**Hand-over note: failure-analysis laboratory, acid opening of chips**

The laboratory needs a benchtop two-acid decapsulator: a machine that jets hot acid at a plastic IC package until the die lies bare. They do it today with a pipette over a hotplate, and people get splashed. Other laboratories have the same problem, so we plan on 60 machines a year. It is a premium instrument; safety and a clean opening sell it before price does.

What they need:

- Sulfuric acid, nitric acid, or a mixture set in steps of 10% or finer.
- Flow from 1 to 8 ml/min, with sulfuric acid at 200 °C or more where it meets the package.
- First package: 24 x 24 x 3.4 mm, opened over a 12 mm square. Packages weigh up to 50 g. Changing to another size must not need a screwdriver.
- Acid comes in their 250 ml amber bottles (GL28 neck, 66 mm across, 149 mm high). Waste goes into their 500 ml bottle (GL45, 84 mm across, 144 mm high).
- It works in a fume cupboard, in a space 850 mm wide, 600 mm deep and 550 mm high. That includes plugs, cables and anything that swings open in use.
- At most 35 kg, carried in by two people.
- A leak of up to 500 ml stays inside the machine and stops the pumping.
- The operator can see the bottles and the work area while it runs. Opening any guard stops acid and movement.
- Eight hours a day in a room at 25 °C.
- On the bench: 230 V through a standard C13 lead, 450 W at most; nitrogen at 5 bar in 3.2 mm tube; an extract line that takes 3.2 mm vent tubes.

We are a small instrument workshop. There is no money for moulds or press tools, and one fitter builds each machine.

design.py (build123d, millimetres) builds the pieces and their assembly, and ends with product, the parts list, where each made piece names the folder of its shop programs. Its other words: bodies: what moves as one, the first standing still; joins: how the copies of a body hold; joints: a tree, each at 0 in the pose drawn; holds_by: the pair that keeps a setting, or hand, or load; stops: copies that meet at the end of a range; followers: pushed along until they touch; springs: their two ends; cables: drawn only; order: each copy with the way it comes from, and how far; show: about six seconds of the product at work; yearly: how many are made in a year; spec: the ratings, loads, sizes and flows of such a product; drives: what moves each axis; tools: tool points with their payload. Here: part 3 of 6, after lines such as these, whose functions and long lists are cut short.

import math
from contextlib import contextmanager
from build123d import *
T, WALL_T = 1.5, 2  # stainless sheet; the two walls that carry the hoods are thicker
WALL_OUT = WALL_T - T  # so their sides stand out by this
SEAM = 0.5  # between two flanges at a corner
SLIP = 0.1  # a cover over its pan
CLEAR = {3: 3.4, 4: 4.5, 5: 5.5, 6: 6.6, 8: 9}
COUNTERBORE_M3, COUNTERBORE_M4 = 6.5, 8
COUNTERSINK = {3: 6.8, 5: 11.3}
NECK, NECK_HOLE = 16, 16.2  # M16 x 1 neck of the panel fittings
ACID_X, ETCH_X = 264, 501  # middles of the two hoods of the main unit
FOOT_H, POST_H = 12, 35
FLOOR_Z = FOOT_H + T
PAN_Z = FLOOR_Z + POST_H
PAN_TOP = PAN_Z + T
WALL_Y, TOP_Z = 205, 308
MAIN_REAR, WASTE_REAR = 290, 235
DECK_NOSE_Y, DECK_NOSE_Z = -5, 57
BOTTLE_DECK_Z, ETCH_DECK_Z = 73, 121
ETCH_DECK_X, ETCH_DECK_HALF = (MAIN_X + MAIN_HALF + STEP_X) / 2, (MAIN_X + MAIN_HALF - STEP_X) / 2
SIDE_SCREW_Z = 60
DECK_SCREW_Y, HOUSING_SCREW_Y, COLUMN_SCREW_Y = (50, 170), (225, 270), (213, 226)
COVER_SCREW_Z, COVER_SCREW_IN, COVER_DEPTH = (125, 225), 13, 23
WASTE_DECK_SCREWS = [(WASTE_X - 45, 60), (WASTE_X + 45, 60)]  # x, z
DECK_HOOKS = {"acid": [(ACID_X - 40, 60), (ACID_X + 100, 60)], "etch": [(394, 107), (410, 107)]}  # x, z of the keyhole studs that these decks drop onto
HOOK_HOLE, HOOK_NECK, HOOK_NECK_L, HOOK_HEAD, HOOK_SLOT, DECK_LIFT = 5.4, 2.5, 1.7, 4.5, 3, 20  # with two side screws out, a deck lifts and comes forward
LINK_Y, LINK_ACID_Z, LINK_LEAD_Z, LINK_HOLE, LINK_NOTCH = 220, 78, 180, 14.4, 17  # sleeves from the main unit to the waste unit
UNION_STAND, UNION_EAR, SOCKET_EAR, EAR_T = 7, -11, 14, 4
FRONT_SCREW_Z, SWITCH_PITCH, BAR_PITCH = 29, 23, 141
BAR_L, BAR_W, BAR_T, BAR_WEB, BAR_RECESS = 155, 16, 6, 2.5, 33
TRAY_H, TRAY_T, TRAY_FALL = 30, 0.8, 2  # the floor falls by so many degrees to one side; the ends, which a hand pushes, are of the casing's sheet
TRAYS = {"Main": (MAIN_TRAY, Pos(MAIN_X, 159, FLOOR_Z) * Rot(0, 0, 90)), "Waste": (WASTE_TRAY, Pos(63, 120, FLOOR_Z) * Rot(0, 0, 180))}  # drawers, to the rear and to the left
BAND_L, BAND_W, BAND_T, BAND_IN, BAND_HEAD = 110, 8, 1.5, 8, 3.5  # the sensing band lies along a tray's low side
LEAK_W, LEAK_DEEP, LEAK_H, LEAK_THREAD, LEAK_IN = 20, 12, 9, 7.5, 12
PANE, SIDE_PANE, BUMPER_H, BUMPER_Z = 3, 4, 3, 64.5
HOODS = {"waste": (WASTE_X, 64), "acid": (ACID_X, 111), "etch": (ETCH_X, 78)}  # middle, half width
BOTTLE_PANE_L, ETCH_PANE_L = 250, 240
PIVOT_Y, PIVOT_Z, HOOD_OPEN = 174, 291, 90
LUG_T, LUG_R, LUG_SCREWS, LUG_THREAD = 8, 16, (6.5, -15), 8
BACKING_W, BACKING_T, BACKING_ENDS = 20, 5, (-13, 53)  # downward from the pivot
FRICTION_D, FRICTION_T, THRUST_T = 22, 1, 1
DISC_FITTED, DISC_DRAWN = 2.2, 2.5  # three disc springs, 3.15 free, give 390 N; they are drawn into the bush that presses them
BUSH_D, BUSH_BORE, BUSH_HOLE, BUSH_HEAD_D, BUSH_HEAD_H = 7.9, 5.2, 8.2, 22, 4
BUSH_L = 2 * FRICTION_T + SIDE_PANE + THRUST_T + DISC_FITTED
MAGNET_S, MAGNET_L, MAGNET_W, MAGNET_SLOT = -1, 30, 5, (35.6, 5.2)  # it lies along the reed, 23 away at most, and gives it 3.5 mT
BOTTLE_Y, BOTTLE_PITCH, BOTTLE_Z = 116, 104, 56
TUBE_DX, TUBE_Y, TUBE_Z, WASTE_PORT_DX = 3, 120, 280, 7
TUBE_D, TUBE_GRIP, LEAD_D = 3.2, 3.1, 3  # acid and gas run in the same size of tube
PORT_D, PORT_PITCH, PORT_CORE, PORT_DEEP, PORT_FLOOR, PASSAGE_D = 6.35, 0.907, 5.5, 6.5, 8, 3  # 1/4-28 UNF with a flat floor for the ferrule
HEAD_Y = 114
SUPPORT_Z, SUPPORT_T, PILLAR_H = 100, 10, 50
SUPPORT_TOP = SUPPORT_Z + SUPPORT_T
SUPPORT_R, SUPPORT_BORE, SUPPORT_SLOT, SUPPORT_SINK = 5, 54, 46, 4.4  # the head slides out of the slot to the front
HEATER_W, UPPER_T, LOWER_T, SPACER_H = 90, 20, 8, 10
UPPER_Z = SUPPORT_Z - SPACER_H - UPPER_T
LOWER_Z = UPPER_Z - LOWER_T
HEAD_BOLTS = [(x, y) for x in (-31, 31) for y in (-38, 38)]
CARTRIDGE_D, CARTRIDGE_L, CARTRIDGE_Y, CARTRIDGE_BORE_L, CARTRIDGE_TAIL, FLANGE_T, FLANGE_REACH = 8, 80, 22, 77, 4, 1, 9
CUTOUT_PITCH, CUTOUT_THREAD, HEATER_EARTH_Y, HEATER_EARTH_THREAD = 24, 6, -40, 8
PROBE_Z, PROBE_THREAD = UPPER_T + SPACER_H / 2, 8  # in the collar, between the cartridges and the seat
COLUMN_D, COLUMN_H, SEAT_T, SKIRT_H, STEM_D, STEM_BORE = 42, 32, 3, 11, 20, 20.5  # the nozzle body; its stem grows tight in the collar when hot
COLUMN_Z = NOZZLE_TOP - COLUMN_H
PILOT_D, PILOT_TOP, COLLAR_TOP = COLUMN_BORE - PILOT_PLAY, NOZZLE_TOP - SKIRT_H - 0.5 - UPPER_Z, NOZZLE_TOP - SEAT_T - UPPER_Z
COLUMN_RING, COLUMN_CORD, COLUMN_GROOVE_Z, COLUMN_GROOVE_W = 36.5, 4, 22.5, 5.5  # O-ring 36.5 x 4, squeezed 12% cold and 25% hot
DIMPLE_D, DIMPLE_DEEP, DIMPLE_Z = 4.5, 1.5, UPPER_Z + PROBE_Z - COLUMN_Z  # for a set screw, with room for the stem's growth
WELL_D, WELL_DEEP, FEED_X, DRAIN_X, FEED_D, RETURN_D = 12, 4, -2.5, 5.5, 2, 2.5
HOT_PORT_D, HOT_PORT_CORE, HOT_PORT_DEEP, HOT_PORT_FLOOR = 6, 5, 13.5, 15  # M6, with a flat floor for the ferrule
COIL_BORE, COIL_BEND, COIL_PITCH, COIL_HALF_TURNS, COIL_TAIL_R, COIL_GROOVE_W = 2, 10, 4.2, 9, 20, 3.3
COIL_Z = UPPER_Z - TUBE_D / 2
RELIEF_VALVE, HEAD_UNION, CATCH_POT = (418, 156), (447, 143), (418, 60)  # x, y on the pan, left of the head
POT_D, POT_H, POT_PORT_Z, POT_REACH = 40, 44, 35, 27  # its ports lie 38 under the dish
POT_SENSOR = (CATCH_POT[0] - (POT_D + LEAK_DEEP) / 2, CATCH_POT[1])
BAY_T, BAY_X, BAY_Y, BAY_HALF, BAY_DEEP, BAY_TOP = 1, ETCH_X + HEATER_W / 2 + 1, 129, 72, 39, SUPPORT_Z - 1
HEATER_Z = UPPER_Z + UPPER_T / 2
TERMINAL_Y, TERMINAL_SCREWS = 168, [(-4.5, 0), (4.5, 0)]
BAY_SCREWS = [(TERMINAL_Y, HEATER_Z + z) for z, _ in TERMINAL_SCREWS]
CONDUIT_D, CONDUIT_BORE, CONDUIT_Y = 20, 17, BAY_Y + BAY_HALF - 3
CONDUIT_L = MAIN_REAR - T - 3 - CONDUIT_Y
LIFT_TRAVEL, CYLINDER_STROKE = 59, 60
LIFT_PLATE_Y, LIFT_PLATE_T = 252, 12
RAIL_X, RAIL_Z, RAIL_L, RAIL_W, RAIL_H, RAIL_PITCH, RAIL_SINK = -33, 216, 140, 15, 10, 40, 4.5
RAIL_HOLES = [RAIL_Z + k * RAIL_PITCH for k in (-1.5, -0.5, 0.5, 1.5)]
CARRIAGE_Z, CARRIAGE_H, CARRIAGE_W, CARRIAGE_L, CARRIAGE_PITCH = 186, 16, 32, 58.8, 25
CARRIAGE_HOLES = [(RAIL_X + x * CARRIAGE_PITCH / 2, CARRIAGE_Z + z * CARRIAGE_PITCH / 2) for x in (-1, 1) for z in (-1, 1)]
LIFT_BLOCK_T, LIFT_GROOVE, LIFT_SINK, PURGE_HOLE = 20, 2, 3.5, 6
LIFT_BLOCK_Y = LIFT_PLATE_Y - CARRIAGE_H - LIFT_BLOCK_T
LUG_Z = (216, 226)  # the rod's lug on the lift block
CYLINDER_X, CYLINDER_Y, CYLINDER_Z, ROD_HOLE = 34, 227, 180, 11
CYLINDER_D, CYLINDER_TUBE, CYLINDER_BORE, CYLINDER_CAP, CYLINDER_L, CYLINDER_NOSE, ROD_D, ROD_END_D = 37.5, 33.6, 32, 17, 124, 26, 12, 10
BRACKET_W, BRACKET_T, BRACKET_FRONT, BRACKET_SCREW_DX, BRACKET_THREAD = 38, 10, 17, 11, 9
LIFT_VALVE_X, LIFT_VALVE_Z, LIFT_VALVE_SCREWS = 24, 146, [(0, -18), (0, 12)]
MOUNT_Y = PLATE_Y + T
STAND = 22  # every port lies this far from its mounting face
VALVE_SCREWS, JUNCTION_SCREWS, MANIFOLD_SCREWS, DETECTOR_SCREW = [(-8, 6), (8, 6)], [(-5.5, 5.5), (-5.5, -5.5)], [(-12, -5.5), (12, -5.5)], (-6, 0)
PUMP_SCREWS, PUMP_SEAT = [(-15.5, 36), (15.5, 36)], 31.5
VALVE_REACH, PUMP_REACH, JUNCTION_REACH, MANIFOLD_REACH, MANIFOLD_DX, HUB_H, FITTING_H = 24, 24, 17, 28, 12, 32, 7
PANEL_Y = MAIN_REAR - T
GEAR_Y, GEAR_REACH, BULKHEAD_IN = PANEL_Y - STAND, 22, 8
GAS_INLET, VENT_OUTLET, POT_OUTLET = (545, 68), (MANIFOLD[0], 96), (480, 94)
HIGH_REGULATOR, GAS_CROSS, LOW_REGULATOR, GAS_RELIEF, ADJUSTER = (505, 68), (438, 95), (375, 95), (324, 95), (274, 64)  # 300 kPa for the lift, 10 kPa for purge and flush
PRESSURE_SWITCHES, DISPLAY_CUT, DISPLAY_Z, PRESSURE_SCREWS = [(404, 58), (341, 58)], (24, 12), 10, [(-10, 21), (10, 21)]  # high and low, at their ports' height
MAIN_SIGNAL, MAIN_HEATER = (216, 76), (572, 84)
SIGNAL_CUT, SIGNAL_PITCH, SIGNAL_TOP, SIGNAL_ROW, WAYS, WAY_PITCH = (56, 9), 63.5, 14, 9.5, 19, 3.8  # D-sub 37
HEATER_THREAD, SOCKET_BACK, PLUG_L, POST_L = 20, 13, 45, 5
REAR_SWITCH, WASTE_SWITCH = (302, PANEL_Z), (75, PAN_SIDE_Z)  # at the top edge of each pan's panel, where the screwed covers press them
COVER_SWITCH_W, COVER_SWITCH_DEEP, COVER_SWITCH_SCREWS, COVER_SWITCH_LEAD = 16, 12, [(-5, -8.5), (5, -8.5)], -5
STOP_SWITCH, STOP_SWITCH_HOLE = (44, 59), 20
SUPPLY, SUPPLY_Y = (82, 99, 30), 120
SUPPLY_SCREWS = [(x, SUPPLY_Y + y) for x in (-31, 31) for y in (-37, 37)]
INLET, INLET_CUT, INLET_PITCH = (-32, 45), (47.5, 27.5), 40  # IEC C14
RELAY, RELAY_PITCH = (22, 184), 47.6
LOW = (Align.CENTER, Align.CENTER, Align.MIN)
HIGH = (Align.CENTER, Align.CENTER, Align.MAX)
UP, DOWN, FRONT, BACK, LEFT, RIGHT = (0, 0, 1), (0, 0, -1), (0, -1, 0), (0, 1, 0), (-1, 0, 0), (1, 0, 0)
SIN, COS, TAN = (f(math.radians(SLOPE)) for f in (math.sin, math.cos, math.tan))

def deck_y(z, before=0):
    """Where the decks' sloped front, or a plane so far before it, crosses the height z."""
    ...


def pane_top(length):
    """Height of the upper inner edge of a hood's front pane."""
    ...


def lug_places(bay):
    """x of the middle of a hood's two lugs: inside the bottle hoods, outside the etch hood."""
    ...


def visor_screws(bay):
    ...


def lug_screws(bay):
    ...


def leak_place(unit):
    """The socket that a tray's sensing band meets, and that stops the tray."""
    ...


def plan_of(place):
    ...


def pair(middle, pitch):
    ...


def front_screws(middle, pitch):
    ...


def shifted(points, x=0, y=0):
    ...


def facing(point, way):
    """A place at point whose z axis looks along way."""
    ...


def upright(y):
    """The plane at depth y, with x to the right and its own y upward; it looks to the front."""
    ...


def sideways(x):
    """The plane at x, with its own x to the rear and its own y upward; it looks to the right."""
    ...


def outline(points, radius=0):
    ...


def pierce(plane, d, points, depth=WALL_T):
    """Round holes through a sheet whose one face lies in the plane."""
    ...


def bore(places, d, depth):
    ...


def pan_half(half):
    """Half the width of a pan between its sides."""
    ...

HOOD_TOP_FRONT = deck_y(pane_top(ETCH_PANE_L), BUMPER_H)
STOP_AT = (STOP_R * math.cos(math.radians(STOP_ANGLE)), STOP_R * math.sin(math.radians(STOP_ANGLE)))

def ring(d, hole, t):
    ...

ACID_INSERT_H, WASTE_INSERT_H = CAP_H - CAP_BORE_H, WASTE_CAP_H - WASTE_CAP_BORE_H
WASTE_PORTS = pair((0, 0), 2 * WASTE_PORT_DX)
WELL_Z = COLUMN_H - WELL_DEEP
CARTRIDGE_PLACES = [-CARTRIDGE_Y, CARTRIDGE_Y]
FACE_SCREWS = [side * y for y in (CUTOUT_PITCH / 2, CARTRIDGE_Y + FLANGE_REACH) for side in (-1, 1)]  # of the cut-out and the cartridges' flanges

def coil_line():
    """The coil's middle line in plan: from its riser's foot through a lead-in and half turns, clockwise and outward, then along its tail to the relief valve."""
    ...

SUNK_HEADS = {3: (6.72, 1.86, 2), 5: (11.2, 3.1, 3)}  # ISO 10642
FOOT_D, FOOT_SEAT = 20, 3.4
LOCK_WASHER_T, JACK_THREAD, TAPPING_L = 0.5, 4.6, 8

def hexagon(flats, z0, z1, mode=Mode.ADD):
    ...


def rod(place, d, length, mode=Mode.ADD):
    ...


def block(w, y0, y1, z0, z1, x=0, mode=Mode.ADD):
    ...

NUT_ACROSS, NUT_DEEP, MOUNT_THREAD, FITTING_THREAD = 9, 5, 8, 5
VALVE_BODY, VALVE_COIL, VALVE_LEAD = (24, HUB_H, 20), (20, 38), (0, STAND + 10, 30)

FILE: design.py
PUMP_W, PUMP_HEAD, PUMP_LANTERN, PUMP_TOP, PUMP_LEAD = 42, (22, -12), (20, 52), 102, (0, STAND + 21, 92)
DETECTOR_BODY = (20, HUB_H, 16)
NECK_L, PANEL_NUT_H = 8, 2.5
HOT_FITTING_H, HOT_FITTING_THREAD, PRESSURE_SWITCH_W = 13, 12, 30


def tube_nuts(*ports, stand=STAND):
    """Each port is (way, reach) or (way, reach, x of its root); a passage joins them."""
    roots = [(facing((sum(x), stand, 0), way), reach, 2 if way[0] else 1.5) for way, reach, *x in ports]
    for root, reach, _ in roots:
        rod(root * Pos(0, 0, reach - FITTING_H - 2), NUT_ACROSS, FITTING_H + 2)
    for root, reach, passage in roots:
        bore([root * Pos(0, 0, reach)], passage, reach)
        bore([root * Pos(0, 0, reach)], TUBE_D + 0.2, NUT_DEEP)


def mounting(points, d):
    bore([facing((x, 0, z), FRONT) for x, z in points], d, MOUNT_THREAD)


def screw_holes(points, d, seat=HUB_H):
    bore([facing((x, seat, z), BACK) for x, z in points], CLEAR[d], seat)


def make_valve():
    w, deep, high = VALVE_BODY
    with BuildPart() as part:
        block(w, 0, deep, -high / 2, high / 2)
        rod((0, STAND, 0), *VALVE_COIL)
        chamfer(part.edges().sort_by(Axis.Z)[-1], 1)
        rod(facing((FITTING_H - VALVE_REACH, STAND, 0), RIGHT), NUT_ACROSS + 3, 2 * (VALVE_REACH - FITTING_H))
        tube_nuts((LEFT, VALVE_REACH), (RIGHT, VALVE_REACH))
        screw_holes(VALVE_SCREWS, 3)
    return part.part


def make_junction(ways):
    with BuildPart() as part:
        rod(facing((0, 0, 0), BACK), 2 * (JUNCTION_REACH - FITTING_H) + 2, HUB_H)
        tube_nuts(*[(way, JUNCTION_REACH) for way in ways])
        screw_holes(JUNCTION_SCREWS, 3)
        mounting([(0, 0)], 4)
    return part.part


def ear(z):
    """A foot for a stud, so far beside the middle."""
    block(12, 0, EAR_T, *sorted((0, z + math.copysign(5, z))))
    screw_holes([(0, z)], 4, EAR_T)


def make_union():
    with BuildPart() as part:
        block(2 * (JUNCTION_REACH - FITTING_H), 0, UNION_STAND + 5, -5, 5)
        ear(UNION_EAR)
        tube_nuts((LEFT, JUNCTION_REACH), (RIGHT, JUNCTION_REACH), stand=UNION_STAND)
    return part.part


def standing_nuts(reach, *ports):
    """Tube nuts, each at (height, way), on a part that stands on z = 0 and is screwed from below."""
    for z, way in ports:
        tip = facing((0, 0, z), way) * Pos(0, 0, reach)
        rod(tip * Pos(0, 0, -FITTING_H - 1), NUT_ACROSS, FITTING_H + 1)
        bore([tip], TUBE_D + 0.2, NUT_DEEP)
        bore([tip], COIL_BORE, reach)
    bore([facing((0, 0, 0), DOWN)], 4, MOUNT_THREAD)


def make_relief_valve():  # the acid runs through its lower nuts, and leaves by the upper one when its diaphragm lifts
    with BuildPart() as part:
        Cylinder(JUNCTION_REACH - FITTING_H + 1, POT_H, align=LOW)
        chamfer(part.edges().sort_by(Axis.Z)[-1], 1)
        standing_nuts(JUNCTION_REACH, (COIL_Z - PAN_TOP, FRONT), (COIL_Z - PAN_TOP, BACK), (POT_PORT_Z, FRONT))
    return part.part


def make_catch_pot():
    with BuildPart() as part:
        Cylinder(POT_D / 2, POT_H, align=LOW)
        chamfer(part.edges().sort_by(Axis.Z)[-1], 1)
        rod((0, 0, 2), POT_D - 4, POT_H - 6, Mode.SUBTRACT)
        Cylinder(6, MOUNT_THREAD + 3, align=LOW)
        standing_nuts(POT_REACH, (POT_PORT_Z, RIGHT), (POT_PORT_Z, BACK), (POT_H + FITTING_H - POT_REACH, UP))
    return part.part


def make_acid_coil():  # one length of tube from the relief valve to the floor of the nozzle body's port, without a joint; its origin is in the coil's plane
    with BuildPart() as part:
        with BuildLine() as path:
            riser = Line((FEED_X, 0, COLUMN_Z + HOT_PORT_FLOOR - COIL_Z), (FEED_X, 0, COIL_BEND))
            TangentArc(riser @ 1, (FEED_X, COIL_BEND, 0), tangent=DOWN)
            add(coil_line())
        with BuildSketch(Plane(riser @ 0, z_dir=DOWN)):
            Circle(TUBE_D / 2)
            Circle(COIL_BORE / 2, mode=Mode.SUBTRACT)
        sweep(path=path.wire())
    return part.part


def make_manifold():
    with BuildPart() as part:
        block(2 * (MANIFOLD_REACH - FITTING_H), 0, HUB_H, FITTING_H - JUNCTION_REACH, JUNCTION_REACH - FITTING_H)
        tube_nuts((LEFT, MANIFOLD_REACH), (RIGHT, MANIFOLD_REACH), (DOWN, JUNCTION_REACH), (UP, JUNCTION_REACH, -MANIFOLD_DX), (UP, JUNCTION_REACH, MANIFOLD_DX))
        screw_holes(MANIFOLD_SCREWS, 3)
    return part.part


def make_detector():
    w, deep, high = DETECTOR_BODY
    with BuildPart() as part:
        block(w, 0, deep, -high / 2, high / 2)
        bore([(0, STAND, high / 2)], TUBE_D + 0.2, high)
        screw_holes([DETECTOR_SCREW], 3)
    return part.part


def make_pump_drive():
    low, high = PUMP_LANTERN
    with BuildPart() as part:
        block(PUMP_W, STAND - PUMP_W / 2, STAND + PUMP_W / 2, high, PUMP_TOP)
        chamfer(part.edges().filter_by(Axis.Z), 4)
        block(PUMP_W, 0, STAND + PUMP_W / 2, low, high)
        bore([(0, STAND, high - 3)], 20, high - low - 6)
        block(14, STAND, STAND + PUMP_W, low + 6, high - 6, mode=Mode.SUBTRACT)  # shows the coupling
        bore([(0, STAND, high + 20)], 5.1, high + 20)
        screw_holes(PUMP_SCREWS, 4, PUMP_SEAT)
        bore([facing((x, PUMP_SEAT + PUMP_W, z), BACK) for x, z in PUMP_SCREWS], 8, PUMP_W)
    return part.part


def make_pump_head():
    d, bottom = PUMP_HEAD
    with BuildPart() as part:
        rod((0, STAND, bottom), d, PUMP_LANTERN[0] - bottom)
        fillet(part.edges().sort_by(Axis.Z)[0], 6)
        rod(facing((FITTING_H - PUMP_REACH, STAND, 0), RIGHT), NUT_ACROSS + 3, 2 * (PUMP_REACH - FITTING_H))
        tube_nuts((LEFT, PUMP_REACH), (RIGHT, PUMP_REACH))
        bore([(0, STAND, PUMP_LANTERN[0])], 5.1, PUMP_LANTERN[0] + 5)
    return part.part


def make_pump_rotor():  # motor shaft, coupling and ceramic piston, whose flat opens each port in turn
    low, high = PUMP_LANTERN
    with BuildPart() as part:
        rod((0, STAND, -4.9), 5, high + 24.8)
        rod((0, STAND, low + 3.1), 18, high - low - 6.2)
        block(20, STAND + 7, STAND + 10, low + 8, high - 8, mode=Mode.SUBTRACT)
        block(5, STAND + 1.5, STAND + 3, -5, 2, mode=Mode.SUBTRACT)
    return part.part


def make_tube_fitting():  # 1/4-28 UNF; the ferrule bears on the port's floor, and the head stays clear
    with BuildPart() as part:
        hexagon(7.5, 1, FITTING_H)
        rod((0, 0, -FITTING_THREAD), PORT_D, FITTING_THREAD + 1)
        Cylinder(5.2 / 2, PORT_FLOOR, align=HIGH)
        Hole(TUBE_D / 2)
    return part.part

def make_head_fitting():  # M6; a spring in its barrel keeps the ferrule on the port's floor as the PTFE creeps
    with BuildPart() as part:
        hexagon(6, HOT_FITTING_H - 4, HOT_FITTING_H)
        rod((0, 0, 1), 7.5, HOT_FITTING_H - 5)
        rod((0, 0, -HOT_FITTING_THREAD), HOT_PORT_D, HOT_FITTING_THREAD + 1)
        Cylinder(HOT_PORT_CORE / 2 - 0.2, HOT_PORT_FLOOR, align=HIGH)
        Hole(TUBE_D / 2)
    return part.part


def make_push_in_fitting():  # M5; its orifice holds the flush under 0.2 l/min
    with BuildPart() as part:
        hexagon(10, 0, 4)
        Cylinder(9.8 / 2, 14.5, align=LOW)
        Cylinder(8 / 2, 16.7, align=LOW)
        Cylinder(5 / 2, 4, align=HIGH)
        Hole(2.5 / 2)
        bore([(0, 0, 16.7)], TUBE_D + 0.2, 15)
    return part.part


def make_panel_valve(body, knob, *more_ways):
    with BuildPart() as part:
        rod(facing((0, 0, 0), BACK), body, STAND + 12)
        rod(facing((0, 0, 0), FRONT), NECK, NECK_L)
        rod(facing((0, -NECK_L, 0), FRONT), knob, 16)
        chamfer(part.edges().sort_by(Axis.Y)[0], 1)
        rod(facing((FITTING_H - GEAR_REACH, STAND, 0), RIGHT), NUT_ACROSS + 3, 2 * (GEAR_REACH - FITTING_H))
        tube_nuts(*[(way, GEAR_REACH) for way in (LEFT, RIGHT, *more_ways)])
    return part.part


def make_pressure_switch():  # its display looks out through the panel
    (w, high), half = DISPLAY_CUT, PRESSURE_SWITCH_W / 2
    with BuildPart() as part:
        block(PRESSURE_SWITCH_W, 0, STAND + 12, DISPLAY_Z - half, DISPLAY_Z + half)
        block(w - 1, -T, 0, DISPLAY_Z - (high - 1) / 2, DISPLAY_Z + (high - 1) / 2)
        tube_nuts((LEFT, GEAR_REACH))
        mounting(PRESSURE_SCREWS, 3)
    return part.part


def make_bulkhead():
    with BuildPart() as part:
        rod(facing((0, 0, 0), BACK), 20, 3)
        rod(facing((0, 0, 0), FRONT), NECK, NECK_L)
        rod(facing((0, BULKHEAD_IN, 0), FRONT), 10, BULKHEAD_IN + NECK_L + 6)
        bore([facing((0, BULKHEAD_IN, 0), BACK)], TUBE_D + 0.2, 30)
    return part.part


# ---- Bought: the lift ----

NOSE_L, NOSE_NUT_H, ROD_NUT_H, ROD_THREAD, PISTON_L = 22, 8, 5, 24, 30
CYLINDER_PORTS = (-CYLINDER_CAP / 2, CYLINDER_CAP / 2 - CYLINDER_L)
PISTON_Z = CYLINDER_CAP - CYLINDER_L + CYLINDER_STROKE - LIFT_TRAVEL
ROD_TOP = LUG_Z[1] + ROD_NUT_H + 2 - CYLINDER_Z
SWITCH_LEADS, SWITCH_OUT = (-97, -38), 22
THROTTLE_OUT, THROTTLE_REACH = 10, 20
LIFT_VALVE_T, LIFT_VALVE_REACH, LIFT_VALVE_PORTS, LIFT_VALVE_LEAD = 15, 17, {"up": -14, "down": -3, "supply": -17}, -31


def rail_section(play, length, mode=Mode.ADD):
    w, waist = RAIL_W / 2 + play, RAIL_W / 2 - 1.2 + play
    half = [(w, -play), (w, 4.5), (waist, 5.8), (waist, 6.8), (w, 8), (w, RAIL_H + play)]
    extrude(Plane.XZ * outline(half + [(-x, z) for x, z in reversed(half)]), amount=length / 2, both=True, mode=mode)


def make_rail():
    with BuildPart() as part:
        rail_section(0, RAIL_L)
        with Locations(*[(0, z - RAIL_Z, RAIL_H) for z in RAIL_HOLES]):
            CounterBoreHole(3.5 / 2, 6 / 2, RAIL_SINK)
    return part.part


def make_carriage():
    with BuildPart() as part:
        block(CARRIAGE_W, -21.7, 21.7, 4, CARRIAGE_H)
        block(CARRIAGE_W - 1, -CARRIAGE_L / 2, CARRIAGE_L / 2, 4, CARRIAGE_H - 0.6)
        rail_section(0.1, CARRIAGE_L, Mode.SUBTRACT)
        bore([(x - RAIL_X, z - CARRIAGE_Z, CARRIAGE_H) for x, z in CARRIAGE_HOLES], 3, 4)
    return part.part


def make_cylinder():  # its shoulder lies on z = 0
    with BuildPart() as part:
        Cylinder(CYLINDER_TUBE / 2, CYLINDER_L, align=HIGH)
        Cylinder(CYLINDER_NOSE / 2, NOSE_L, align=LOW)  # M26 x 1.5
        for z in CYLINDER_PORTS:
            rod((0, 0, z - CYLINDER_CAP / 2), CYLINDER_D, CYLINDER_CAP)
            bore([facing((CYLINDER_D / 2, 0, z), RIGHT)], 9.73, 6)  # G1/8
        for z in SWITCH_LEADS:
            block(8, -3.5, 3.5, z - 4, z + 18, x=4 - SWITCH_OUT)  # reed switch on its band
            rod((0, 0, z + 3), CYLINDER_TUBE + 1, 8)
        bore([(0, 0, -CYLINDER_CAP)], CYLINDER_BORE, CYLINDER_STROKE + PISTON_L)
        bore([(0, 0, NOSE_L)], ROD_D + 0.1, NOSE_L + CYLINDER_CAP)
    return part.part


def make_piston_rod():
    with BuildPart() as part:
        rod((0, 0, PISTON_Z), CYLINDER_BORE - 0.1, PISTON_L)
        rod((0, 0, PISTON_Z), ROD_D, ROD_TOP - ROD_THREAD - PISTON_Z)
        rod((0, 0, ROD_TOP - ROD_THREAD), ROD_END_D, ROD_THREAD)  # M10 x 1.25
    return part.part


def make_throttle():  # G1/8 elbow with a needle; its seat lies on z = 0
    with BuildPart() as part:
        Cylinder(9.73 / 2, 5, align=HIGH)
        Cylinder(7, 16, align=LOW)
        Cylinder(4, 22, align=LOW)
        rod(facing((0, 0, THROTTLE_OUT), RIGHT), NUT_ACROSS, THROTTLE_REACH)
        bore([facing((THROTTLE_REACH, 0, THROTTLE_OUT), RIGHT)], TUBE_D + 0.2, 12)
    return part.part


def make_lift_valve():
    with BuildPart() as part:
        block(18, 0, LIFT_VALVE_T, -22, 18)
        block(15, 0.5, LIFT_VALVE_T, -38, 34)  # a coil at each end
        for name, z in LIFT_VALVE_PORTS.items():
            way = LEFT if name == "supply" else RIGHT
            rod(facing((0, 8, z), way), NUT_ACROSS, LIFT_VALVE_REACH)
            bore([facing((way[0] * LIFT_VALVE_REACH, 8, z), way)], TUBE_D + 0.2, 8)
        rod(facing((0, 8, 5), LEFT), 7, 16)  # silencer
        bore([facing((x, 0, z), FRONT) for x, z in LIFT_VALVE_SCREWS], CLEAR[3], LIFT_VALVE_T)
    return part.part


# ---- Bought: electrical parts ----

CUTOUT_EAR, CUTOUT_TABS, SLEEVE_DEEP, PROBE_L = 0.9, (4.5, 22), 7, 14
TERMINAL_BODY, TERMINAL_POLES, TERMINAL_Z, TERMINAL_ENTRY, TERMINAL_SEAT = (28, 22, 22), (-9, 0, 9), 15, 7, 12
REED = (32, 25, 7)  # the capsule lies along its upper edge
RING_T, RING_L, ANGLED_RING = 0.75, 17, (6.5, 14)
LINK_BOX, LINK_PLUG_D, LINK_PLUG_L, LINK_THREAD_L = (30, 20, 16), 9, 25, 6
SUPPLY_STEP, SUPPLY_ENDS, SUPPLY_END_Z = 17, [(k - 2) * 9.5 + 14 for k in range(5)], 18
RELAY_BODY, RELAY_BASE, RELAY_ENDS, RELAY_END_H = (60, 45, 23), 3, 12.7, 16
INLET_FLANGE, INLET_DEEP, INLET_TABS = 3, 24, 32
STOP_DEEP, STOP_TABS, STOP_BALL, STOP_TIP = 14, 22, 16.6, 10


def make_cartridge():  # its flange bears on z = 0
    with BuildPart() as part:
        with Locations((0, 0, CARTRIDGE_TAIL)):
            Cylinder(CARTRIDGE_D / 2, CARTRIDGE_L, align=HIGH)
        chamfer(part.edges().sort_by(Axis.Z)[0], 0.4)
        with BuildSketch():
            Circle(CARTRIDGE_D / 2 + 1)
            SlotCenterPoint((FLANGE_REACH / 2, 0), (FLANGE_REACH, 0), 6.6)
        extrude(amount=FLANGE_T)
        pierce(Plane.XY, CLEAR[3], [(FLANGE_REACH, 0)])
    return part.part


def make_cut_out():
    with BuildPart() as part:
        with BuildSketch():
            SlotOverall(CUTOUT_PITCH + 8, 8)
        extrude(amount=CUTOUT_EAR)
        Cylinder(16.2 / 2, 4.5, align=LOW)
        Cylinder(15 / 2, 13, align=LOW)
        for side in (-1, 1):
            block(4, -4, 4, 12, CUTOUT_TABS[1], x=side * CUTOUT_TABS[0])  # a tab, deep in its insulating sleeve
            bore([(side * CUTOUT_TABS[0], 0, CUTOUT_TABS[1])], 2.6, SLEEVE_DEEP)
        pierce(Plane.XY, CLEAR[3], pair((0, 0), CUTOUT_PITCH))
    return part.part


def make_probe():
    with BuildPart() as part:
        Cylinder(4 / 2, PROBE_THREAD - 1.5, align=HIGH)
        hexagon(7, 0, 4)
        Cylinder(5 / 2, PROBE_L, align=LOW)
    return part.part


def make_terminal_block():
    w, deep, high = TERMINAL_BODY
    with BuildPart() as part:
        Box(w, deep, high, align=LOW)
        for x in TERMINAL_POLES:
            bore([facing((x, side * deep / 2, TERMINAL_Z), (0, side, 0)) for side in (-1, 1)], 6, TERMINAL_ENTRY)
            bore([(x, side * deep / 4, high) for side in (-1, 1)], 4, 3)
        with Locations(*[(*p, high) for p in TERMINAL_SCREWS]):
            CounterBoreHole(CLEAR[3] / 2, COUNTERBORE_M3 / 2, high - TERMINAL_SEAT)
    return part.part


def make_reed_switch():
    with BuildPart() as part:
        block(REED[0], 7 - REED[1], 7, 0, REED[2])
        fillet(part.edges().filter_by(Axis.Z), 2)
        bore([facing((*p, 0), DOWN) for p in pair((0, 0), SWITCH_PITCH)], 3, 6)
    return part.part


def make_cover_switch():  # z = 0 is the top edge of its panel; the plunger is drawn as the cover presses it
    with BuildPart() as part:
        block(COVER_SWITCH_W, 0, COVER_SWITCH_DEEP, -16, -1)
        block(10, 1.5, 6.5, -2, 10)
        rod(facing((0, 0, 5), BACK), 4, 3)
        mounting(COVER_SWITCH_SCREWS, 3)
    return part.part


def make_leak_sensor():
    with BuildPart() as part:
        Box(LEAK_W, LEAK_DEEP, LEAK_H, align=LOW)
        fillet(part.edges().filter_by(Axis.Z), 1.5)
        bore([facing((0, 0, 0), DOWN)], 4, LEAK_THREAD)
    return part.part


def make_sensing_band():  # it lies on z = 0, and its head clips over the tray's inner end, with two contacts outside
    rim = TRAY_H - SEAM
    with BuildPart() as part:
        extrude(Plane.XZ * outline([(0, 0), (BAND_L, 0), (BAND_L, BAND_T), (2, BAND_T), (2, rim + 2), (-T - BAND_HEAD, rim + 2), (-T - BAND_HEAD, 1), (-T, 1), (-T, rim), (0, rim)]),
                amount=BAND_W / 2, both=True)
    return part.part


def make_link_socket():  # M8, 8 poles, on its right
    w, deep, high = LINK_BOX
    with BuildPart() as part:
        block(w, 0, deep, -high / 2, high / 2)
        ear(SOCKET_EAR)
        bore([facing((w / 2, LINK_Y - WALL_Y - WALL_T, 0), RIGHT)], 8, LINK_THREAD_L + 1)
    return part.part


def make_link_plug():
    with BuildPart() as part:
        Cylinder(LINK_PLUG_D / 2, LINK_PLUG_L, align=LOW)
        chamfer(part.edges().sort_by(Axis.Z)[-1], 1)
        Cylinder(8 / 2, LINK_THREAD_L, align=HIGH)
    return part.part


def make_angled_terminal():
    reach, high = ANGLED_RING
    with BuildPart() as part:
        ring(8, 4.3, RING_T)
        block(4, -1.4, 1.4, 0, RING_T, x=reach - 1.5)
        block(1, -1.4, 1.4, 0, high, x=reach)
        rod((reach, 0, 4), 4.3, high - 4)
    return part.part


def make_ring_terminal():
    with BuildPart() as part:
        ring(8, 4.3, RING_T)
        block(5, -1.4, 1.4, 0, RING_T, x=5.5)
        rod(facing((7, 0, 2.15), RIGHT), 4.3, RING_L - 7)
    return part.part


def make_heater_socket():
    with BuildPart() as part:
        rod(facing((0, 0, 0), BACK), 26, 3)
        rod(facing((0, 0, 0), BACK), CONDUIT_BORE, SOCKET_BACK)
        rod(facing((0, 0, 0), FRONT), HEATER_THREAD, 12)  # M20 x 1.5
        bore([facing((0, -12, 0), FRONT)], 14, 10)
    return part.part


def make_heater_plug():
    with BuildPart() as part:
        rod(facing((0, -6, 0), FRONT), 25, 14)
        bore([facing((0, -6, 0), BACK)], HEATER_THREAD, 6)
        rod(facing((0, -3, 0), FRONT), 13.8, 10)
        rod(facing((0, -12, 0), FRONT), 18, PLUG_L - 12)
        chamfer(part.edges().sort_by(Axis.Y)[0], 3)
    return part.part


def make_signal_socket():  # D-sub 37, with a row of spring terminals on top
    with BuildPart() as part:
        block(74, 0, 16, -10, SIGNAL_TOP)
        block(SIGNAL_CUT[0] - 2, -T - POST_L, 0, -3.8, 3.8)
        bore([((k - (WAYS - 1) / 2) * WAY_PITCH, SIGNAL_ROW, SIGNAL_TOP) for k in range(WAYS)], LEAD_D + 0.2, 2)
        mounting(pair((0, 0), SIGNAL_PITCH), 3)
    return part.part


def make_signal_plug():
    face = -T - POST_L
    with BuildPart() as part:
        block(70, face - 2, face, -6, 6)
        extrude(outline([(-27, face), (27, face), (27, -22), (9, -PLUG_L), (-9, -PLUG_L), (-27, -22)]), amount=7.5, both=True)
        pierce(upright(face), CLEAR[3], pair((0, 0), SIGNAL_PITCH), 2)
    return part.part


def make_power_supply():
    w, length, high = SUPPLY
    with BuildPart() as part:
        block(w, -length / 2, length / 2 - SUPPLY_STEP, 0, high)
        Box(w, length, T, align=LOW)
        block(49, 0, length / 2 - 2, 0, SUPPLY_END_Z + 4, x=SUPPLY_ENDS[2])
        bore([(x, length / 2 - 9, SUPPLY_END_Z + 4) for x in SUPPLY_ENDS], 7, 2)
        with Locations((0, -SUPPLY_STEP / 2, high)), GridLocations(10, 10, 7, 7):
            Box(5, 5, 2, mode=Mode.SUBTRACT)
        for x, y in SUPPLY_SCREWS:
            rod((x, y - SUPPLY_Y, 0), 7, 4)
        bore([facing((x, y - SUPPLY_Y, 0), DOWN) for x, y in SUPPLY_SCREWS], 3, 3.2)
    return part.part


def make_heater_relay():
    w, wide, high = RELAY_BODY
    with BuildPart() as part:
        Box(w, wide, high, align=LOW)
        fillet(part.edges().filter_by(Axis.Z), 2)
        for side in (-1, 1):
            block(24, -5.5, 5.5, RELAY_BASE, high, x=side * w / 2, mode=Mode.SUBTRACT)
            for y in (-RELAY_ENDS, RELAY_ENDS):
                block(22, y - 5, y + 5, RELAY_END_H - 2, high, x=side * w / 2, mode=Mode.SUBTRACT)
                rod((side * RELAY_PITCH / 2, y, RELAY_END_H - 2), 7, 3)
        pierce(Plane.XY, CLEAR[4], pair((0, 0), RELAY_PITCH), RELAY_BASE)
    return part.part


def make_mains_inlet():  # IEC C14; its flange bears on z = 0
    w, high = INLET_CUT
    with BuildPart() as part:
        with BuildSketch():
            RectangleRounded(w + 4, high + 3.5, 2)
            SlotOverall(INLET_PITCH + 10, 12, rotation=90)
        extrude(amount=INLET_FLANGE)
        with BuildSketch():
            RectangleRounded(w - 0.4, high - 0.4, 2.3)
        extrude(amount=-INLET_DEEP)
        extrude(Plane.XY.offset(INLET_FLANGE) * outline([(-22, -12.3), (-10, -12.3), (-5, -7.3), (-5, 7.3), (-10, 12.3), (-22, 12.3)]), amount=16.5, dir=DOWN, mode=Mode.SUBTRACT)
        for x, y in ((-15.5, -7), (-15.5, 7), (-11.5, 0)):
            block(4, y - 1, y + 1, -INLET_TABS, 1, x=x)
        for y in (-4, 4):
            block(4.8, y - 0.4, y + 0.4, -INLET_TABS, 0, x=14)
        block(12, -9, 9, 0, INLET_FLANGE + 3, x=14)  # rocker
        block(7, -11, 11, 0, INLET_FLANGE + 0.5, x=1)  # fuse drawer
        with Locations((0, -INLET_PITCH / 2, INLET_FLANGE), (0, INLET_PITCH / 2, INLET_FLANGE)):
            CounterSinkHole(CLEAR[3] / 2, COUNTERSINK[3] / 2, counter_sink_angle=90)
    return part.part


def make_stop_switch():
    r = STOP_SWITCH_HOLE / 2
    with BuildPart() as part:
        Cylinder(r + 1.5, 2, align=LOW)
        fillet(part.edges().sort_by(Axis.Z)[-1], 1)
        Cylinder(r - 0.1, STOP_DEEP, align=HIGH)
        for side in (-1, 1):
            extrude(Plane.XZ * outline([(side * (r - 1), -T - 0.05), (side * (r + 0.5), -T - 0.05), (side * (r - 1), 1 - STOP_DEEP)]), amount=2, both=True)  # sprung wing
            block(4.8, side * 3.5 - 0.4, side * 3.5 + 0.4, -STOP_TABS, 1 - STOP_DEEP)
        Sphere(STOP_BALL / 2 + 0.1, mode=Mode.SUBTRACT)
    return part.part


def make_stop_rocker():
    with BuildPart() as part:
        Sphere(STOP_BALL / 2)
        with Locations(Rot(STOP_TIP, 0, 0) * Pos(0, 0, 2.5)):
            Box(20, 20, 10, align=LOW, mode=Mode.SUBTRACT)
    return part.part


# ---- Putting it together: each call places copies and adds its step to the order ----

PLACES, BODIES, JOINS, ORDER = {}, {"frame": []}, [], []
BENCHES = [ORDER]


def copy_of(piece, place, body):
    PLACES.setdefault(piece, []).append(place)
    name = f"{piece}-{len(PLACES[piece])}"
    BODIES.setdefault(body, []).append(name)
    return name


def put(piece, places, way=None, travel=30, body="frame", join=None, **words):
    """Copies come from the way given, or each along its own z axis; join is (copy, kind)."""
    names, by_way = [], {}
    for place in places if isinstance(places, list) else [places]:
        names.append(copy_of(piece, place, body))
        by_way.setdefault(tuple(round(c, 5) + 0.0 for c in way or Plane(place).z_dir), []).append(names[-1])
        if join:
            JOINS.append([names[-1], *join])
    BENCHES[-1].extend({"put": some, "from": list(whence), "travel": travel, **words} for whence, some in by_way.items())
    return names if isinstance(places, list) else names[0]


def put_unit(parts, place, way, travel):
    """The (piece, body) parts of one bought unit go in together."""
    names = [copy_of(piece, place, body) for piece, body in parts]
    BENCHES[-1].append({"put": names, "from": list(way), "travel": travel})
    return names


@contextmanager
def built_aside(name, way, travel, **words):
    BENCHES.append([])
    yield
    steps = BENCHES.pop()
    BENCHES[-1].extend([{"group": name, "steps": steps}, {"put": ["@" + name], "from": list(way), "travel": travel, **words}])


def screw(kind, d, length, places, **words):
    return put(f"{kind} screw M{d}x{length}", places, travel=length + 2, **words)


def level(points, z, way=UP):
    return [facing((x, y, z), way) for x, y in points]


def walled(points, y, way):
    return [facing((x, y, z), way) for x, z in points]


def sided(middle, half, points, outward=1, sides=(-1, 1)):
    return [facing((middle + side * half, y, z), (side * outward, 0, 0)) for side in sides for y, z in points]


def on_plate(*points):
    return [Pos(x, MOUNT_Y, z) for x, z in points]


def on_panel(points, y=PANEL_Y):
    return [Pos(x, y, z) * Rot(0, 0, 180) for x, z in points]


def on_slope(x, z, before):
    return Location(Plane((x, deck_y(z, before), z), RIGHT, (0, -COS, SIN)))


def clinch(d, places, sheet):
    put(f"Clinch nut M{d}", places, travel=5, join=(sheet, "press"))


def fit_pan(unit, middle, half, side_screws, posts, lead_hole):
    """The screws through its floor are set with acid-proof sealant."""
    tub, inner = put(unit + " pan", Pos(middle, 0, 0)), pan_half(half)
    sides = {side: put(unit + " pan side", Location(sideways(x)), (side, 0, 0), 10, join=(tub, "weld")) for side, x in ((-1, middle - inner - T), (1, middle + inner))}
    for side, sheet in sides.items():
        clinch(3, sided(middle, inner, [(y, SIDE_SCREW_Z) for y in DECK_SCREW_Y + side_screws], -1, (side,)), sheet)
    if unit == "Main":
        fit_terminal_bay(tub)
    put("Grommet", level([lead_hole], PAN_TOP), travel=10)
    put("Plinth post", level(posts, FLOOR_Z), DOWN)
    screw("Button", 4, 8, level(posts, PAN_TOP))
    return tub


def fit_studs(places, sheet, t=T, piece="Mounting stud"):
    """Flush studs that stand out of a sheet at these places."""
    for place in places:
        put(piece, place * Pos(0, 0, -t), tuple(-Plane(place).z_dir), 12, join=(sheet, "press"))


def fit_lugs(bay):
    lugs = put("Hinge lug", [Location(Plane((x - LUG_T / 2, PIVOT_Y, PIVOT_Z), BACK, RIGHT)) for x in lug_places(bay)], FRONT)
    if bay == "waste":
        put("Lug backing", [Location(Plane((x, WALL_Y + WALL_T, PIVOT_Z), DOWN, BACK)) for x in lug_places(bay)])
        screw("Button", 4, 12, walled(lug_screws(bay), WALL_Y + WALL_T + BACKING_T, BACK))
    else:
        screw("Button", 4, 8, walled(lug_screws(bay), WALL_Y + WALL_T, BACK))
    return lugs


def fit_deck(bay, deck_x):
    """The waste deck is screwed to its wall; the other two drop onto keyhole studs, and come off while the housing stays on."""
    way = {"path": [[0, 0, DECK_LIFT], [0, -WALL_Y - 20, 0]]} if bay in DECK_HOOKS else {}
    with built_aside(bay + " deck", FRONT, 20, **way):
        top = put(bay.capitalize() + " deck", Pos(deck_x, 0, 0))
        if bay not in DECK_HOOKS:
            clinch(3, walled(WASTE_DECK_SCREWS, WALL_Y - T, FRONT), top)
        bumpers = put("Bumper", [on_slope(HOODS[bay][0] + side * (HOODS[bay][1] - 30), BUMPER_Z, 0) * Rot(180, 0, 0) for side in (-1, 1)], (0, -COS, SIN), 5, join=(top, "glue"))
    if bay not in DECK_HOOKS:
        screw("Button", 3, 6, walled(WASTE_DECK_SCREWS, WALL_Y + WALL_T, BACK))
    DECKS[bay], HINGES[bay] = top, {"bumper": bumpers[0]}


def fit_bay(bay, bottles=()):
    """Grommets, visor and lugs of a bay go onto the wall."""
    if bottles:
        put("Wall grommet", walled([(x, TUBE_Z) for x in bottles], WALL_Y, FRONT), travel=10)
        with built_aside(bay + " visor", FRONT, 40):
            clinch(3, walled(visor_screws(bay), WALL_Y - T, FRONT), put(bay.capitalize() + " visor", Pos(HOODS[bay][0], 0, 0)))
        screw("Button", 3, 6, walled(visor_screws(bay), WALL_Y + WALL_T, BACK))
    LUGS[bay] = fit_lugs(bay)


def fit_cover(name, middle, half, rear, sides=(-1, 1), bulkheads=()):
    points = [(rear - COVER_SCREW_IN, z) for z in COVER_SCREW_Z]
    with built_aside(name.lower(), BACK, 40):
        sheet = put(name, Pos(middle, 0, 0))
        clinch(3, sided(middle, half - 2 * T - SLIP, points, -1, sides), sheet)
        if bulkheads:
            fit_bulkheads(bulkheads, rear)
    screw("Button", 3, 6, sided(middle, half + WALL_OUT, points, sides=sides))


def fit_sides(middle, half, wall_screws):
    screw("Button", 3, 6, sided(middle, half, [(y, SIDE_SCREW_Z) for y in DECK_SCREW_Y]) + sided(middle, half + WALL_OUT, [(y, SIDE_SCREW_Z) for y in wall_screws]))


def fit_bulkheads(points, rear):
    put("Bulkhead union", on_panel(points, rear - T), FRONT, 20)
    put("Panel nut M16", walled(points, rear, BACK), travel=20)


def fit_plinth(unit, middle, switch_x, posts):
    with built_aside(unit.lower() + " plinth", DOWN, 40):
        put(unit + " plinth", Pos(middle, 0, 0))
        put("Hood switch", walled([(switch_x, FRONT_SCREW_Z)], T, BACK), travel=10)
        screw("Button", 3, 6, walled(front_screws(switch_x, SWITCH_PITCH), 0, FRONT))
        if unit == "Main":
            with built_aside("switch bar", BACK, 10):
                put("Switch bar", facing((ETCH_DECK_X, T + BAR_T, FRONT_SCREW_Z), FRONT))
                put("Hood switch", walled([(ETCH_X, FRONT_SCREW_Z)], T + BAR_WEB, BACK), travel=10)
                screw("Countersunk", 3, 6, walled(front_screws(ETCH_X, SWITCH_PITCH), T + (COUNTERSINK[3] - SUNK_HEADS[3][0]) / 2, FRONT))
            screw("Button", 3, 6, walled(front_screws(ETCH_DECK_X, BAR_PITCH), 0, FRONT))
        socket = put("Leak socket", leak_place(unit))
        screw("Button", 4, 8, level([plan_of(leak_place(unit))], FOOT_H, DOWN))
    fit_feet(posts, 12)
    TRAY_ENDS[unit] = [fit_tray(unit), socket]


def fit_tray(unit):
    """Gives its sensing band, whose head meets the socket when the tray is home."""
    (across, along), place = TRAYS[unit]
    body, floor = unit.lower() + " tray", BAND_IN * math.tan(math.radians(TRAY_FALL)) + TRAY_T / math.cos(math.radians(TRAY_FALL))
    with built_aside(body, tuple(round(c) for c in place.x_axis.direction), along + 10):
        tub = put(unit + " tray", place, body=body)
        ends = put(unit + " tray end", [place * facing((side * (along / 2 - T), 0, TRAY_H / 2), (side, 0, 0)) for side in (-1, 1)], travel=10, body=body, join=(tub, "weld"))
        return put("Sensing band", place * Pos(T - along / 2, across / 2 - BAND_IN, floor) * Rot(-TRAY_FALL, 0, 0), travel=35, body=body, join=(ends[0], "clamp"))


def fit_feet(points, length):
    put("Foot", level(points, FOOT_H), DOWN, 10)
    screw("Button", 4, length, level(points, FOOT_H - FOOT_SEAT, DOWN))


def fit_bottle(kind, x, deck_name, high, deep, pitch):
    cup, lip, body = put(kind + " seat", Pos(x, BOTTLE_Y, BOTTLE_DECK_Z), travel=25, join=(deck_name, "rests")), [x, BOTTLE_Y, BOTTLE_Z + high], f"cap {len(CAPS) + 1}"
    with built_aside(f"bottle at {x:g}", UP, 25):
        flask = put(kind + " bottle", Pos(x, BOTTLE_Y, BOTTLE_Z), join=(cup, "rests"))
        insert = put(kind + " insert", Pos(*lip), join=(flask, "rests"))
        cap = put(kind + " cap", Pos(x, BOTTLE_Y, BOTTLE_Z + high - deep), body=body, lead=pitch, at=lip)
        if kind == "Waste":
            put("Tube fitting", level(shifted(WASTE_PORTS, x, BOTTLE_Y), BOTTLE_Z + high + WASTE_INSERT_H), travel=10)
    CAPS[body] = (lip, pitch, math.ceil(deep / pitch), [cap, insert])


def fit_hood(bay):
    """The hood swings on two bushes, between friction washers that disc springs press. The pivot screws are set with threadlocker."""
    middle, half = HOODS[bay]
    body, name, face = bay + " hood", bay.capitalize(), on_slope(middle, DECK_NOSE_Z, BUMPER_H + PANE)
    ways = [(side if bay != "etch" else -side, 0, 0) for side in (-1, 1)]  # from each lug toward its pane

    def stack(height, at=(0, 0)):
        return [facing((x + way[0] * (LUG_T / 2 + height), PIVOT_Y + at[0], PIVOT_Z + at[1]), way) for x, way in zip(lug_places(bay), ways)]

    with built_aside(body, FRONT, 220):
        front = put(name + " hood front", face, body=body)
        panes = put("Etch hood side" if bay == "etch" else "Bottle hood side", [Location(Plane((x, PIVOT_Y, PIVOT_Z), BACK, RIGHT)) for x in (middle - half, middle + half - SIDE_PANE)], BACK, body=body, join=(front, "glue"))
        if bay == "etch":
            roof = put("Etch hood top", Pos(middle, HOOD_TOP_FRONT, pane_top(ETCH_PANE_L)), body=body)
            JOINS.extend([roof, pane, "glue"] for pane in panes)
        washers = [put("Friction washer", [inner * Rot(180, 0, 0), outer], travel=5, body=body, join=(pane, "press")) for inner, outer, pane in zip(stack(FRICTION_T), stack(FRICTION_T + SIDE_PANE), panes)]
        with built_aside(bay + " handle", (0, -COS, SIN), 10):
            grip = put(name + " handle", face, body=body, join=(front, "glue"))
            put("Magnet", face * Pos(0, MAGNET_S, -PANE), (0, COS, -SIN), 8, body, (grip, "glue"))
    pins = [put("Stop pin", place, travel=14, path=[[14 * way[0], 0, 0], [0, 0, 40]]) for place, way in zip(stack(0, STOP_AT), ways)]
    for way, bush, springs, thrust in zip(ways, stack(BUSH_L), stack(BUSH_L - DISC_FITTED), stack(2 * FRICTION_T + SIDE_PANE)):
        with built_aside(f"pivot at {bush.position.X:.0f}", way, 12):
            put("Pivot bush", bush)
            put("Hinge disc springs", springs, (-way[0], 0, 0), 12)
            put("Thrust washer", thrust, (-way[0], 0, 0), 12)
    screw("Countersunk", 5, 25 if bay == "etch" else 20, stack(BUSH_L + BUSH_HEAD_H - (COUNTERSINK[5] - SUNK_HEADS[5][0]) / 2))
    if bay == "etch":
        put("Pivot cap", [place * Rot(180, 0, 0) for place in stack(-LUG_T)], travel=6)
    HINGES[bay].update(washer=washers[0][0], pane=panes[0], pin=pins[0], front=front)


def fit_sockets(signal, signal_y, heater, heater_y):
    if heater:
        put("Heater socket", on_panel([heater], heater_y - T), FRONT, 16)
        put("Panel nut M20", walled([heater], heater_y, BACK), travel=15)
    if signal:
        put("Signal socket", on_panel([signal], signal_y - T), FRONT, 10)
        put("Jack post", walled(pair(signal, SIGNAL_PITCH), signal_y, BACK), travel=8)


def fit_plugs(signal, signal_y, heater, heater_y):
    put("Heater plug", on_panel([heater], heater_y - T), BACK, 15)
    put("Signal plug", on_panel([signal], signal_y - T), BACK, 10)
    screw("Button", 3, 6, walled(pair(signal, SIGNAL_PITCH), signal_y + POST_L + 2, BACK))


def fit_rings(place, angles):
    """Ring terminals and a toothed washer on a face; gives the place on top of them."""
    for k, angle in enumerate(angles):
        put("Ring terminal", place * Pos(0, 0, k * RING_T) * Rot(0, 0, angle), travel=10)
    put("Lock washer", place * Pos(0, 0, len(angles) * RING_T), travel=10)
    return place * Pos(0, 0, len(angles) * RING_T + LOCK_WASHER_T)


def fit_earth(place, sheet, angles):
    fit_studs([place], sheet, piece="Earth stud")
    put("Nut M4", fit_rings(place, angles), travel=10)


def fit_etch_head():
    """With the etch deck and the sample block off, four screws free the head, and it slides out to the front."""
    def at(z):
        return Pos(ETCH_X, HEAD_Y, z)

    bolts, set_l = shifted(HEAD_BOLTS, ETCH_X, HEAD_Y), 12
    put("Support plate", at(SUPPORT_Z))
    with built_aside("heater blocks", FRONT, 130):
        put("Upper heater block", at(UPPER_Z))
        with built_aside("nozzle body", UP, 50):
            put("Nozzle body", at(COLUMN_Z))
            put("Column O-ring", at(COLUMN_Z + COLUMN_GROOVE_Z + COLUMN_GROOVE_W / 2), travel=15)
            put("Nozzle", at(COLUMN_Z + WELL_Z), travel=12)
            put("Head fitting", level([(ETCH_X + x, HEAD_Y) for x in (FEED_X, DRAIN_X)], COLUMN_Z, DOWN), travel=20)
        screw("Set", 3, set_l, walled([(ETCH_X, UPPER_Z + PROBE_Z)], HEAD_Y - STEM_D / 2 + DIMPLE_DEEP - set_l, FRONT))
        put("Acid coil", at(COIL_Z), DOWN, 45)
        put("Lower heater block", at(LOWER_Z), DOWN)
        screw("Button", 4, 16, level(bolts, LOWER_Z, DOWN))
        put("Temperature probe", facing((ETCH_X - PILOT_D / 2, HEAD_Y, UPPER_Z + PROBE_Z), LEFT), travel=10)
        put("Ceramic spacer", level(bolts, SUPPORT_Z - SPACER_H), travel=5)
    screw("Cap", 4, 25, level(bolts, SUPPORT_TOP - SUPPORT_SINK))


def fit_heaters():
    """All go in from the right, where the etch deck's side closes the terminal bay."""
    def on_face(y, out=0):
        return facing((ETCH_X + HEATER_W / 2 + out, HEAD_Y + y, HEATER_Z), RIGHT)

    put("Conduit", walled([MAIN_HEATER], CONDUIT_Y, BACK), FRONT, join=("Heater socket-1", "press"), path=[[0, 1 - CONDUIT_L, 0], [40, 0, 0]])
    put("Nut M4", fit_rings(MAIN_STUD, MAIN_RINGS), travel=10)
    put("Terminal block", Location(Plane((BAY_X + BAY_T, TERMINAL_Y, HEATER_Z), UP, RIGHT)), path=[[5, 0, 0], [0, 0, 3], [50, 0, 0]])
    screw("Cap", 3, 16, sided(BAY_X, BAY_T + TERMINAL_SEAT, BAY_SCREWS, sides=(1,)))
    put("Cartridge heater", [on_face(y) * Rot(0, 0, 180 * (y < 0)) for y in CARTRIDGE_PLACES], travel=CARTRIDGE_L + 5)
    put("Thermal cut-out", on_face(0))
    screw("Button", 3, 6, [on_face(y, out) for y, out in zip(FACE_SCREWS, [CUTOUT_EAR] * 2 + [FLANGE_T] * 2)])
    put("Angled ring terminal", on_face(HEATER_EARTH_Y) * Rot(0, 0, 90), travel=10)
    put("Lock washer", on_face(HEATER_EARTH_Y, RING_T), travel=20)
    screw("Button", 4, 8, [on_face(HEATER_EARTH_Y, RING_T + LOCK_WASHER_T)])


def fit_terminal_bay(tub):
    bay = put("Terminal bay", Pos(BAY_X, BAY_Y, 0) * Rot(0, 0, -90), join=(tub, "weld"))
    clinch(3, sided(BAY_X, 0, BAY_SCREWS, sides=(-1,)), bay)
    fit_studs([MAIN_STUD], bay, BAY_T, "Earth stud")

def fit_service_panel():
    fit_sockets(MAIN_SIGNAL, MAIN_REAR, MAIN_HEATER, MAIN_REAR)
    fit_bulkheads([GAS_INLET, VENT_OUTLET, POT_OUTLET], MAIN_REAR)
    for name, (x, z) in zip(("High pressure switch", "Low pressure switch"), PRESSURE_SWITCHES):
        put(name, on_panel([(x, z)]), FRONT, path=[[0, -10, 0], [0, 0, 60]])
        screw("Button", 3, 6, walled(shifted(PRESSURE_SCREWS, x, z), MAIN_REAR, BACK))
    put("Regulator", on_panel([HIGH_REGULATOR]), FRONT)
    put("Low-pressure regulator", on_panel([LOW_REGULATOR]), FRONT)
    put("Flow adjuster", on_panel([ADJUSTER]), FRONT, path=[[0, -45, 0], [0, 0, 60]])
    put("Panel nut M16", walled([HIGH_REGULATOR, LOW_REGULATOR, ADJUSTER], MAIN_REAR, BACK))
    put("Cross", on_panel([GAS_CROSS]), FRONT)
    put("Gas relief valve", on_panel([GAS_RELIEF]), FRONT)
    screw("Button", 4, 8, walled([GAS_CROSS, GAS_RELIEF], MAIN_REAR, BACK))
    fit_cover_switch(REAR_SWITCH, MAIN_REAR)


def fit_cover_switch(place, rear):
    """Screwed to a pan's panel, it reaches up behind the cover that stands above."""
    put("Cover switch", on_panel([place], rear - T), FRONT, 12)
    screw("Button", 3, 6, walled(shifted(COVER_SWITCH_SCREWS, *place), rear, BACK))


def fit_catch_pot():
    put("Acid relief valve", Pos(*RELIEF_VALVE, PAN_TOP), BACK, path=[[0, 2 * NUT_DEEP, 0], [0, 0, 60]])
    put("Catch pot", Pos(*CATCH_POT, PAN_TOP), LEFT, path=[[-20, 0, 0], [0, 0, 60]])
    put("Leak sensor", Pos(*POT_SENSOR, PAN_TOP) * Rot(0, 0, 90), LEFT, 10)
    screw("Button", 4, 8, level([RELIEF_VALVE, CATCH_POT, POT_SENSOR], PAN_Z, DOWN))


def fit_lift():
    """Its screws and nuts are set with threadlocker."""
    x, bracket_top, rear = ETCH_X + CYLINDER_X, CYLINDER_Z + BRACKET_T, LIFT_PLATE_Y + LIFT_PLATE_T
    put("Lift plate", facing((ETCH_X, LIFT_PLATE_Y, 0), FRONT))
    rail = put("Rail", facing((ETCH_X + RAIL_X, LIFT_PLATE_Y, RAIL_Z), FRONT))
    carriage = copy_of("Carriage", facing((ETCH_X + RAIL_X, LIFT_PLATE_Y, CARRIAGE_Z), FRONT), "lift")
    BENCHES[-1][-1]["put"].append(carriage)
    heads = walled([(ETCH_X + RAIL_X, z) for z in RAIL_HOLES], LIFT_PLATE_Y - RAIL_H + RAIL_SINK, FRONT)
    screw("Cap", 3, 12, heads[2:])
    screw("Cap", 3, 12, heads[:2], aside={carriage: [0, 0, LIFT_TRAVEL]})
    with built_aside("cylinder", FRONT, 30):
        put("Cylinder bracket", Pos(x, CYLINDER_Y, CYLINDER_Z))
        put_unit([("Air cylinder", "frame"), ("Piston rod", "lift")], Pos(x, CYLINDER_Y, CYLINDER_Z), DOWN, 60)
        put("Cylinder nut", Pos(x, CYLINDER_Y, bracket_top), travel=50)
        put("Speed controller", sided(x, CYLINDER_D / 2, [(CYLINDER_Y, CYLINDER_Z + z) for z in CYLINDER_PORTS], sides=(1,)), travel=8)
        put("Rod nut", Pos(x, CYLINDER_Y, LUG_Z[0] - ROD_NUT_H), body="lift")
    screw("Cap", 5, 20, walled(pair((x, CYLINDER_Z + BRACKET_T / 2), 2 * BRACKET_SCREW_DX), rear, BACK))
    put("Lift block", facing((ETCH_X, LIFT_BLOCK_Y, 0), FRONT), UP, 130, "lift")
    screw("Cap", 3, 20, walled(shifted(CARRIAGE_HOLES, ETCH_X), LIFT_BLOCK_Y + LIFT_SINK, FRONT), body="lift")
    put("Rod nut", Pos(x, CYLINDER_Y, LUG_Z[1]), travel=10, body="lift")
    put("Lift valve", Pos(ETCH_X + LIFT_VALVE_X, rear, LIFT_VALVE_Z), BACK)
    screw("Cap", 3, 20, walled(shifted(LIFT_VALVE_SCREWS, ETCH_X + LIFT_VALVE_X, LIFT_VALVE_Z), rear + LIFT_VALVE_T, BACK))
